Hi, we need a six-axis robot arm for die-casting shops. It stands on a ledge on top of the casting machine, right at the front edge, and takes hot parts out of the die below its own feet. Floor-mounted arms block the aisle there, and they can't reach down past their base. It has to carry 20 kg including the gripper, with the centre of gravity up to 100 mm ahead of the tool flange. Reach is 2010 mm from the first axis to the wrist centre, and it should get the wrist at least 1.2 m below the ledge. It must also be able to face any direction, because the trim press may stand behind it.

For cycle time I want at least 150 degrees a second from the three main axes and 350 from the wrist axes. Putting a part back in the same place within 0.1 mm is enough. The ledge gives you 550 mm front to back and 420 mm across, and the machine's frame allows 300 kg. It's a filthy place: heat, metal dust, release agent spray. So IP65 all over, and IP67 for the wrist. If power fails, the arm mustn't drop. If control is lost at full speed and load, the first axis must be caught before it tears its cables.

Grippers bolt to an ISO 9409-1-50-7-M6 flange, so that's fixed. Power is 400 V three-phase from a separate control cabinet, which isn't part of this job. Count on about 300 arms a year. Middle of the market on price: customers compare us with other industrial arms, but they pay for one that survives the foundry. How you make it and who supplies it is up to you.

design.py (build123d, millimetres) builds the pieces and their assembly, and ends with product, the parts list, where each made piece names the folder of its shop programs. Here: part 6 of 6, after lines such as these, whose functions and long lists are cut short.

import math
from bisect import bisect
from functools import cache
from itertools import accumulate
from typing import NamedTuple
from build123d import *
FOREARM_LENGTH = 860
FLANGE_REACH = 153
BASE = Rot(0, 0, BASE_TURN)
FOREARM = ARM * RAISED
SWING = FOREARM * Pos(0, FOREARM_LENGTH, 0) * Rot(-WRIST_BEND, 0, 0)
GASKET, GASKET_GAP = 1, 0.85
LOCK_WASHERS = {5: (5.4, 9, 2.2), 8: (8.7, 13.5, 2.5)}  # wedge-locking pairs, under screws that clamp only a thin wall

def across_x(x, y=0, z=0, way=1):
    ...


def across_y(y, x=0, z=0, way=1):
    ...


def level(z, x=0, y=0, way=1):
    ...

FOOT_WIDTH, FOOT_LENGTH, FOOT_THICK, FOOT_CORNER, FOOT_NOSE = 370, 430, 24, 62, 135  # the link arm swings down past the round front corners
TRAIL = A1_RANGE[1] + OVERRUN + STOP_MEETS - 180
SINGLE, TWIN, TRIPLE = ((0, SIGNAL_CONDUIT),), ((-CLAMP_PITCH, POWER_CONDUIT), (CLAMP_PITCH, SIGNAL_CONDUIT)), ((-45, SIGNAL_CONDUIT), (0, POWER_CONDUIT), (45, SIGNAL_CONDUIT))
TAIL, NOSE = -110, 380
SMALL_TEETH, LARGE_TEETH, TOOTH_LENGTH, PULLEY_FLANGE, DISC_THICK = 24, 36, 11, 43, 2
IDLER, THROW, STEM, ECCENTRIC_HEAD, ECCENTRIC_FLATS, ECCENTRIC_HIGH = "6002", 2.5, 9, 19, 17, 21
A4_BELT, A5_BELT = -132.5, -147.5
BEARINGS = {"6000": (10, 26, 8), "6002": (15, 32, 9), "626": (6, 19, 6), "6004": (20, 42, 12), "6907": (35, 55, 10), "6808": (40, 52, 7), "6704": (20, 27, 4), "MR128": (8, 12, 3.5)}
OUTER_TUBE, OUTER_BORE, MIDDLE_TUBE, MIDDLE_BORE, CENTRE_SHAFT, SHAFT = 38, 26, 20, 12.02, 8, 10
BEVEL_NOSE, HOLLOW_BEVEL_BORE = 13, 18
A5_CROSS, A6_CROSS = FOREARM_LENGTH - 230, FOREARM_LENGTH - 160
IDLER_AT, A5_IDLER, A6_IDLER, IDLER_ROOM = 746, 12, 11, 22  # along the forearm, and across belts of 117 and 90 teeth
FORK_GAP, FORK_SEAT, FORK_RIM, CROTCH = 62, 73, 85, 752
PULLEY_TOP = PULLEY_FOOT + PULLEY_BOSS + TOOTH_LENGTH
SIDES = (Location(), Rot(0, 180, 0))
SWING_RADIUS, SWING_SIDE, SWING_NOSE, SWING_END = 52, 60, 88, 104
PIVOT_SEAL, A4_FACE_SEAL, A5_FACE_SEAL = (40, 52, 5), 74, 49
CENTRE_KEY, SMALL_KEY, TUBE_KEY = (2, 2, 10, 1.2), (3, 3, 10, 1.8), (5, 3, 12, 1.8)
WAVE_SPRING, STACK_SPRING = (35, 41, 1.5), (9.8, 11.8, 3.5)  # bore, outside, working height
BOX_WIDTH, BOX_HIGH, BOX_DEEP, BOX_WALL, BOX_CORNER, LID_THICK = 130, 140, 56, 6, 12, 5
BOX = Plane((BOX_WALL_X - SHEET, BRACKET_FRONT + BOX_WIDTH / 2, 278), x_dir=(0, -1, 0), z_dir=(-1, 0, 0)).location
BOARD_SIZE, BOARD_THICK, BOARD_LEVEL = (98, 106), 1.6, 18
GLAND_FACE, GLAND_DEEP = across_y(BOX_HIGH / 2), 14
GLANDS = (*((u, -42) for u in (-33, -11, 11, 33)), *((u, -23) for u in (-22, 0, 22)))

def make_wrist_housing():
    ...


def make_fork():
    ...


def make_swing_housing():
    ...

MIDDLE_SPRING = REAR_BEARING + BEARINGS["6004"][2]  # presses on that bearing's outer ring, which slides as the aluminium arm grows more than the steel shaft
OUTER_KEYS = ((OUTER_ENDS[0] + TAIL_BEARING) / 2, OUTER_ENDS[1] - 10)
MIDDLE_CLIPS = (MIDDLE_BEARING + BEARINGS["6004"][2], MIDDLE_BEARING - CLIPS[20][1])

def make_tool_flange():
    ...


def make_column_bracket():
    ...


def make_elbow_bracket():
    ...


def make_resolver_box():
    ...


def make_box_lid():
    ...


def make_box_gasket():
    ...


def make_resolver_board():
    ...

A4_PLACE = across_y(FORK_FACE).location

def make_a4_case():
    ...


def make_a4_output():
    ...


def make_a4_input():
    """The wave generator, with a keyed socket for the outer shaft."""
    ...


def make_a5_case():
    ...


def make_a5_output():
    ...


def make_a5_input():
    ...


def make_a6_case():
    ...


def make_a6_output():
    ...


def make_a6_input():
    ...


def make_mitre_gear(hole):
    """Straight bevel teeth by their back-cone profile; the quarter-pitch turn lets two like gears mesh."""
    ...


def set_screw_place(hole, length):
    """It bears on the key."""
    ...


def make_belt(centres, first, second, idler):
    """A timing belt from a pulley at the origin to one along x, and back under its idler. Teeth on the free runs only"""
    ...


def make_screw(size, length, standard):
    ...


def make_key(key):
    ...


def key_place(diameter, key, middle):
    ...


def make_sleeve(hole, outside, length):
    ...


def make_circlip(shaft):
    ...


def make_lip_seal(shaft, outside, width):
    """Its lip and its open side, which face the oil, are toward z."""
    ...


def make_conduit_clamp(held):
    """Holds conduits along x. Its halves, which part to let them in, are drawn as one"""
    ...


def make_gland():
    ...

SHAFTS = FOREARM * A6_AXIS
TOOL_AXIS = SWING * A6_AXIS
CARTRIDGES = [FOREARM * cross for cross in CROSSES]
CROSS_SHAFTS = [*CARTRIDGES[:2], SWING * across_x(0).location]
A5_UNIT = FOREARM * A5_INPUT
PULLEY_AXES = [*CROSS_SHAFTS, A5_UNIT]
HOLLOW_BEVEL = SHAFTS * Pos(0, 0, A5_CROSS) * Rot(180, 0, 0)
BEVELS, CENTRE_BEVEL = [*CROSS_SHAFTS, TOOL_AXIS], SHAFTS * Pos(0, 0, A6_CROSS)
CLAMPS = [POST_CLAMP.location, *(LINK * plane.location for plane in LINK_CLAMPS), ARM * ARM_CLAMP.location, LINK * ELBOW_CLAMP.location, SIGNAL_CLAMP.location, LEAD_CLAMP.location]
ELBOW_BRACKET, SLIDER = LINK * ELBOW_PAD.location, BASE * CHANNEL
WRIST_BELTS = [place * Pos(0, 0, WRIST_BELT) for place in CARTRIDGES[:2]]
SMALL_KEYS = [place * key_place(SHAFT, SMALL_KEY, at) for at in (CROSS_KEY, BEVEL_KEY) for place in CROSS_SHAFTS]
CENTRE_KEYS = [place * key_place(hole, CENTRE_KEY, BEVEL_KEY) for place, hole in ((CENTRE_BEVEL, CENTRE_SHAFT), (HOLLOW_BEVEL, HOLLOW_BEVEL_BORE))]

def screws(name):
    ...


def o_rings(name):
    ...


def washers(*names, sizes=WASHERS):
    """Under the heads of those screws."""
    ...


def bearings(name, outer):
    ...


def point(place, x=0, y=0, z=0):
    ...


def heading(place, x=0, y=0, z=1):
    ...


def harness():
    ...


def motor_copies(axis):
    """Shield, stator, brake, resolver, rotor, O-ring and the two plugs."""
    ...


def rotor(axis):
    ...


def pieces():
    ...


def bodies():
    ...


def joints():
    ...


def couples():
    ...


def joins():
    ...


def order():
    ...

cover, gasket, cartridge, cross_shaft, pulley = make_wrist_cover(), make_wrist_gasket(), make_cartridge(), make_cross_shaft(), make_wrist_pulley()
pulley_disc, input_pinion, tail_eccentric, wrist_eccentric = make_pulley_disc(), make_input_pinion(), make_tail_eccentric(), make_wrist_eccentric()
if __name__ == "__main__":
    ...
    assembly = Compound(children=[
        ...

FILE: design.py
        *washers("Wrist screw", "A4 case screw"),  # Washer
        *washers("Swing screw"),  # Small washer
        *washers("Bracket screw", sizes=LOCK_WASHERS),  # Lock washer
        *washers("Crush tube screw", sizes=LOCK_WASHERS),  # Small lock washer
        SHAFTS * Pos(0, 0, MIDDLE_SPRING) * make_sleeve(*WAVE_SPRING),  # Wave washer-1
        *[SHAFTS * key_place(BEARINGS[name][0], TUBE_KEY, at) * make_key(TUBE_KEY) for name, at in (("6907", OUTER_KEYS[0]), ("6907", OUTER_KEYS[1]), ("6004", A5_BELT + 1))],  # Tube key
        *[SHAFTS * Pos(0, 0, at) * make_circlip(BEARINGS["6004"][0]) for at in MIDDLE_CLIPS],  # Circlip
        FOREARM * across_y(NOSE).location * make_wrist_housing(),  # Wrist housing-1
        FOREARM * A4_PLACE * make_a4_case(),  # A4 reducer case-1
        FOREARM * A4_PLACE * make_a4_output(),  # A4 reducer output-1
        FOREARM * A4_PLACE * make_a4_input(),  # A4 reducer input-1
        FOREARM * make_fork(),  # Fork-1
        *[place * cartridge for place in CARTRIDGES],  # Cartridge
        *[place * cross_shaft for place in CROSS_SHAFTS],  # Cross shaft
        *[place * make_key(SMALL_KEY) for place in SMALL_KEYS],  # Small key
        *[place * make_key(CENTRE_KEY) for place in CENTRE_KEYS],  # Centre key
        *[place * make_mitre_gear(SHAFT) for place in BEVELS],  # Mitre gear
        CENTRE_BEVEL * make_mitre_gear(CENTRE_SHAFT),  # Centre mitre gear-1
        *[place * set_screw_place(hole, 6) * make_screw(4, 6, "ISO4026") for place, hole in zip((*BEVELS, CENTRE_BEVEL), (SHAFT,) * 4 + (CENTRE_SHAFT,))],  # Set screw
        HOLLOW_BEVEL * make_mitre_gear(HOLLOW_BEVEL_BORE),  # Hollow mitre gear-1
        *[place * pulley for place in PULLEY_AXES],  # Wrist pulley
        *[place * Pos(0, 0, PULLEY_TOP) * pulley_disc for place in PULLEY_AXES],  # Pulley disc
        WRIST_BELTS[0] * make_belt(FOREARM_LENGTH - A5_CROSS, SMALL_TEETH, SMALL_TEETH, (IDLER_AT + THROW - A5_CROSS, A5_IDLER)),  # A5 belt-1
        WRIST_BELTS[1] * make_belt(FOREARM_LENGTH - A6_CROSS, SMALL_TEETH, SMALL_TEETH, (IDLER_AT + THROW - A6_CROSS, A6_IDLER)),  # A6 belt-1
        *[FOREARM * side * across_x(FORK_RIM).location * gasket for side in SIDES],  # Wrist gasket
        *[FOREARM * side * cover for side in SIDES],  # Wrist cover
        A5_UNIT * make_a5_case(),  # A5 reducer case-1
        A5_UNIT * make_a5_output(),  # A5 reducer output-1
        A5_UNIT * make_a5_input(),  # A5 reducer input-1
        SWING * make_swing_housing(),  # Swing housing-1
        CARTRIDGES[2] * level(SWING_SIDE, way=-1).location * make_lip_seal(*PIVOT_SEAL),  # Pivot seal-1
        TOOL_AXIS * make_a6_case(),  # A6 reducer case-1
        TOOL_AXIS * make_a6_output(),  # A6 reducer output-1
        TOOL_AXIS * make_a6_input(),  # A6 reducer input-1
        TOOL_AXIS * make_tool_flange(),  # Tool flange-1
        *bearings("6000", False),  # Bearing 6000 inner
        *bearings("6000", True),  # Bearing 6000 outer
        *bearings("6002", False),  # Bearing 6002 inner
        *bearings("6002", True),  # Bearing 6002 outer
        *bearings("626", False),  # Bearing 626 inner
        *bearings("626", True),  # Bearing 626 outer
        *bearings("6004", False),  # Bearing 6004 inner
        *bearings("6004", True),  # Bearing 6004 outer
        *bearings("6704", False),  # Bearing 6704 inner
        *bearings("6704", True),  # Bearing 6704 outer
        *bearings("MR128", False),  # Bearing MR128 inner
        *bearings("MR128", True),  # Bearing MR128 outer
        *bearings("6907", False),  # Bearing 6907 inner
        *bearings("6907", True),  # Bearing 6907 outer
        *bearings("6808", False),  # Bearing 6808 inner
        *bearings("6808", True),  # Bearing 6808 outer
        Location() * make_column_bracket(),  # Column bracket-1
        ELBOW_BRACKET * make_elbow_bracket(),  # Elbow bracket-1
        *[place * make_conduit_clamp(TWIN) for place in CLAMPS[:4]],  # Conduit clamp
        CLAMPS[4] * make_conduit_clamp(TWIN),  # Elbow clamp-1
        CLAMPS[5] * make_conduit_clamp(TRIPLE),  # Signal clamp-1
        CLAMPS[6] * make_conduit_clamp(SINGLE),  # Lead clamp-1
        BOX * make_resolver_box(),  # Resolver box-1
        BOX * Pos(0, 0, BOARD_LEVEL) * make_resolver_board(),  # Resolver board-1
        BOX * Pos(0, 0, BOX_DEEP) * make_box_gasket(),  # Box gasket-1
        BOX * Pos(0, 0, BOX_DEEP + GASKET_GAP) * make_box_lid(),  # Box lid-1
        *[BOX * GLAND_FACE.location * Pos(u, v) * make_gland() for u, v in GLANDS],  # Gland
        *o_rings("A1 carrier O-ring"),  # A1 carrier O-ring
        *o_rings("A2 carrier O-ring"),  # A2 carrier O-ring
        *o_rings("A3 carrier O-ring"),  # A3 carrier O-ring
        *o_rings("Large motor O-ring"),  # Large motor O-ring
        *o_rings("A3 motor O-ring"),  # A3 motor O-ring
        *o_rings("Wrist motor O-ring"),  # Wrist motor O-ring
        *o_rings("Tube O-ring"),  # Tube O-ring
        *o_rings("Belt housing O-ring"),  # Belt housing O-ring
        *o_rings("Nose O-ring"),  # Nose O-ring
        *o_rings("A4 case O-ring"),  # A4 case O-ring
        *o_rings("A4 output O-ring"),  # A4 output O-ring
        *o_rings("Cartridge O-ring"),  # Cartridge O-ring
        *o_rings("A5 case O-ring"),  # A5 case O-ring
        *o_rings("A6 case O-ring"),  # A6 case O-ring
        *o_rings("A5 output O-ring"),  # A5 output O-ring
        *screws("Panel screw"),  # Panel screw
        *screws("Motor connector screw"),  # Motor connector screw
        *screws("Data connector screw"),  # Data connector screw
        *screws("Earth screw"),  # Earth screw
        *screws("A1 case screw"),  # A1 case screw
        *screws("A1 carrier screw"),  # A1 carrier screw
        *screws("Wheel screw"),  # Wheel screw
        *screws("Gear cover screw"),  # Gear cover screw
        *screws("Tube screw"),  # Tube screw
        *screws("Large motor screw"),  # Large motor screw
        *screws("Pinion screw"),  # Pinion screw
        *screws("A2 case screw"),  # A2 case screw
        *screws("A2 carrier screw"),  # A2 carrier screw
        *screws("A3 case screw"),  # A3 case screw
        *screws("A3 carrier screw"),  # A3 carrier screw
        *screws("A3 motor screw"),  # A3 motor screw
        *screws("Channel screw"),  # Channel screw
        *screws("Crush tube screw"),  # Crush tube screw
        *screws("Entry frame screw"),  # Entry frame screw
        *screws("Small buffer screw"),  # Small buffer screw
        *screws("Buffer screw"),  # Buffer screw
        *screws("Clamp screw"),  # Clamp screw
        *screws("Short clamp screw"),  # Short clamp screw
        *screws("Bracket screw"),  # Bracket screw
        *screws("Box screw"),  # Box screw
        *screws("Board screw"),  # Board screw
        *screws("Lid screw"),  # Lid screw
        *screws("Belt housing screw"),  # Belt housing screw
        *screws("Motor plate screw"),  # Motor plate screw
        *screws("Wrist motor screw"),  # Wrist motor screw
        *screws("Motor pulley screw"),  # Motor pulley screw
        *screws("Hood screw"),  # Hood screw
        *screws("Wrist screw"),  # Wrist screw
        *screws("A4 case screw"),  # A4 case screw
        *screws("Fork screw"),  # Fork screw
        *screws("Cartridge screw"),  # Cartridge screw
        *screws("A5 case screw"),  # A5 case screw
        *screws("Swing screw"),  # Swing screw
        *screws("A6 case screw"),  # A6 case screw
        *screws("Flange screw"),  # Flange screw
        *screws("Pulley screw"),  # Pulley screw
        *screws("Eccentric screw"),  # Eccentric screw
        *screws("Wrist cover screw"),  # Wrist cover screw
    ])

    product = {
        "name": "Six-axis shelf-mounted foundry robot, 20 kg, 2010 mm",
        "yearly": 300,
        "pieces": pieces(),
        "bodies": bodies(),
        "joins": joins(),
        "joints": joints(),
        "couples": couples(),
        "followers": [{"joint": "trailing stop", "between": ["Stop slider-1", "Column-1"], "pushed": True}],
        "stops": [{"joint": "trailing stop", "at": way * TRAIL, "between": ["Stop slider-1", f"Crush tube-{k}"]} for k, way in ((1, 1), (2, -1))],
        "drives": [{"joint": axis, "by": [motor_copies(axis)[1], rotor(axis)], "rated": rated, "peak": peak, "speed": speed, "brake": True, **more}
                   for axis, rated, peak, speed, more in (("A1", 980, 2000, 200, {}), ("A2", 1225, 2500, 175, {}), ("A3", 450, 1000, 190, {}),
                                                          ("A4", 63, 130, 430, {}), ("A5", 63, 130, 430, {"with": "A4"}), ("A6", 25, 60, 630, {"with": "A4"}))],
        "tools": [{"on": "Tool flange-1", "at": list(point(TOOL_AXIS, z=FLANGE_REACH)), "payload_kg": 20}],
        # The cabinet is left out. Its six inverters, its 24 V supply and its two-channel stop circuit, which takes the torque off and
        # drops the brakes, reach the robot at X30 (Motor connector) and X31 (Data connector).
        #   400 V three-phase from inverters 1 and 2, 8 A and 25 A peak each: X30 - 11 mm cables, 4 x 1.5 mm2, in a 28 mm conduit - A1 and A2 motor
        #   400 V three-phase from inverter 3, 4 A and 12 A peak: X30 - 9 mm cable, 4 x 1 mm2, in the 40 mm conduit - A3 motor
        #   400 V three-phase from inverters 4 to 6, 2 A and 6 A peak each: X30 - 8 mm cables, 4 x 0.75 mm2, in the 40 mm conduit - A4 to A6 motor
        #   24 V brake outputs, 0.9 A each for A1 to A3 and 0.4 A for A4 to A6: X30 - a pair in each motor cable - brakes
        #   24 V logic, 0.25 A, and the RS-485 link: X31 - 6 mm data cable - J1 of the resolver board, which fuses it, makes 15 V, 5 V and 3.3 V, and has a service lamp under the lid
        #   Resolvers (7 V, 8 kHz, 30 mA, ratio 0.5) and winding sensors: J2 to J7 of the board, each with its own exciter - six 6 mm cables, 4 screened pairs each - second plug of each motor
        #   Protective earth: a core in each motor cable, which earths column and arm too, and a wire from the connector plate to the gear cover
        #   Purge air, 0.1 bar: regulator - 6 mm hose, in the 40 mm conduit - motor plate - belt housing - passage in its floor - arm and wrist housing
        # The conduits are corrugated and hollow, and are drawn as smooth cables over those that they hold
        "cables": harness(),
        "order": order(),
        "show": [{"move": {"A1": 53, "A2": 40, "A3": -70, "A5": -30}, "seconds": 1.2}, {"move": {"A2": 122, "A3": -165, "A4": 180, "A5": 30}, "seconds": 1.5},
                 {"move": {"A6": 350, "A5": -70}, "seconds": 0.9}, {"move": {"A1": -45, "A2": 75, "A3": -140, "A4": 90, "A6": 0}, "seconds": 1.3},
                 {"move": {"A1": 0, "A2": 0, "A3": 0, "A4": 0, "A5": 0}, "seconds": 1.6}],
        "stands": False,
        "mounted": ["Base-1"],
        "edge": [*heading(BASE, 0, -1, 0)[:2], FOOT_LENGTH / 2 + 1],
        "spec": {"grams": 255000, "volts": 400, "ip": 65, "mates": [["Tool flange-1", "PCD 50"]]},
    }
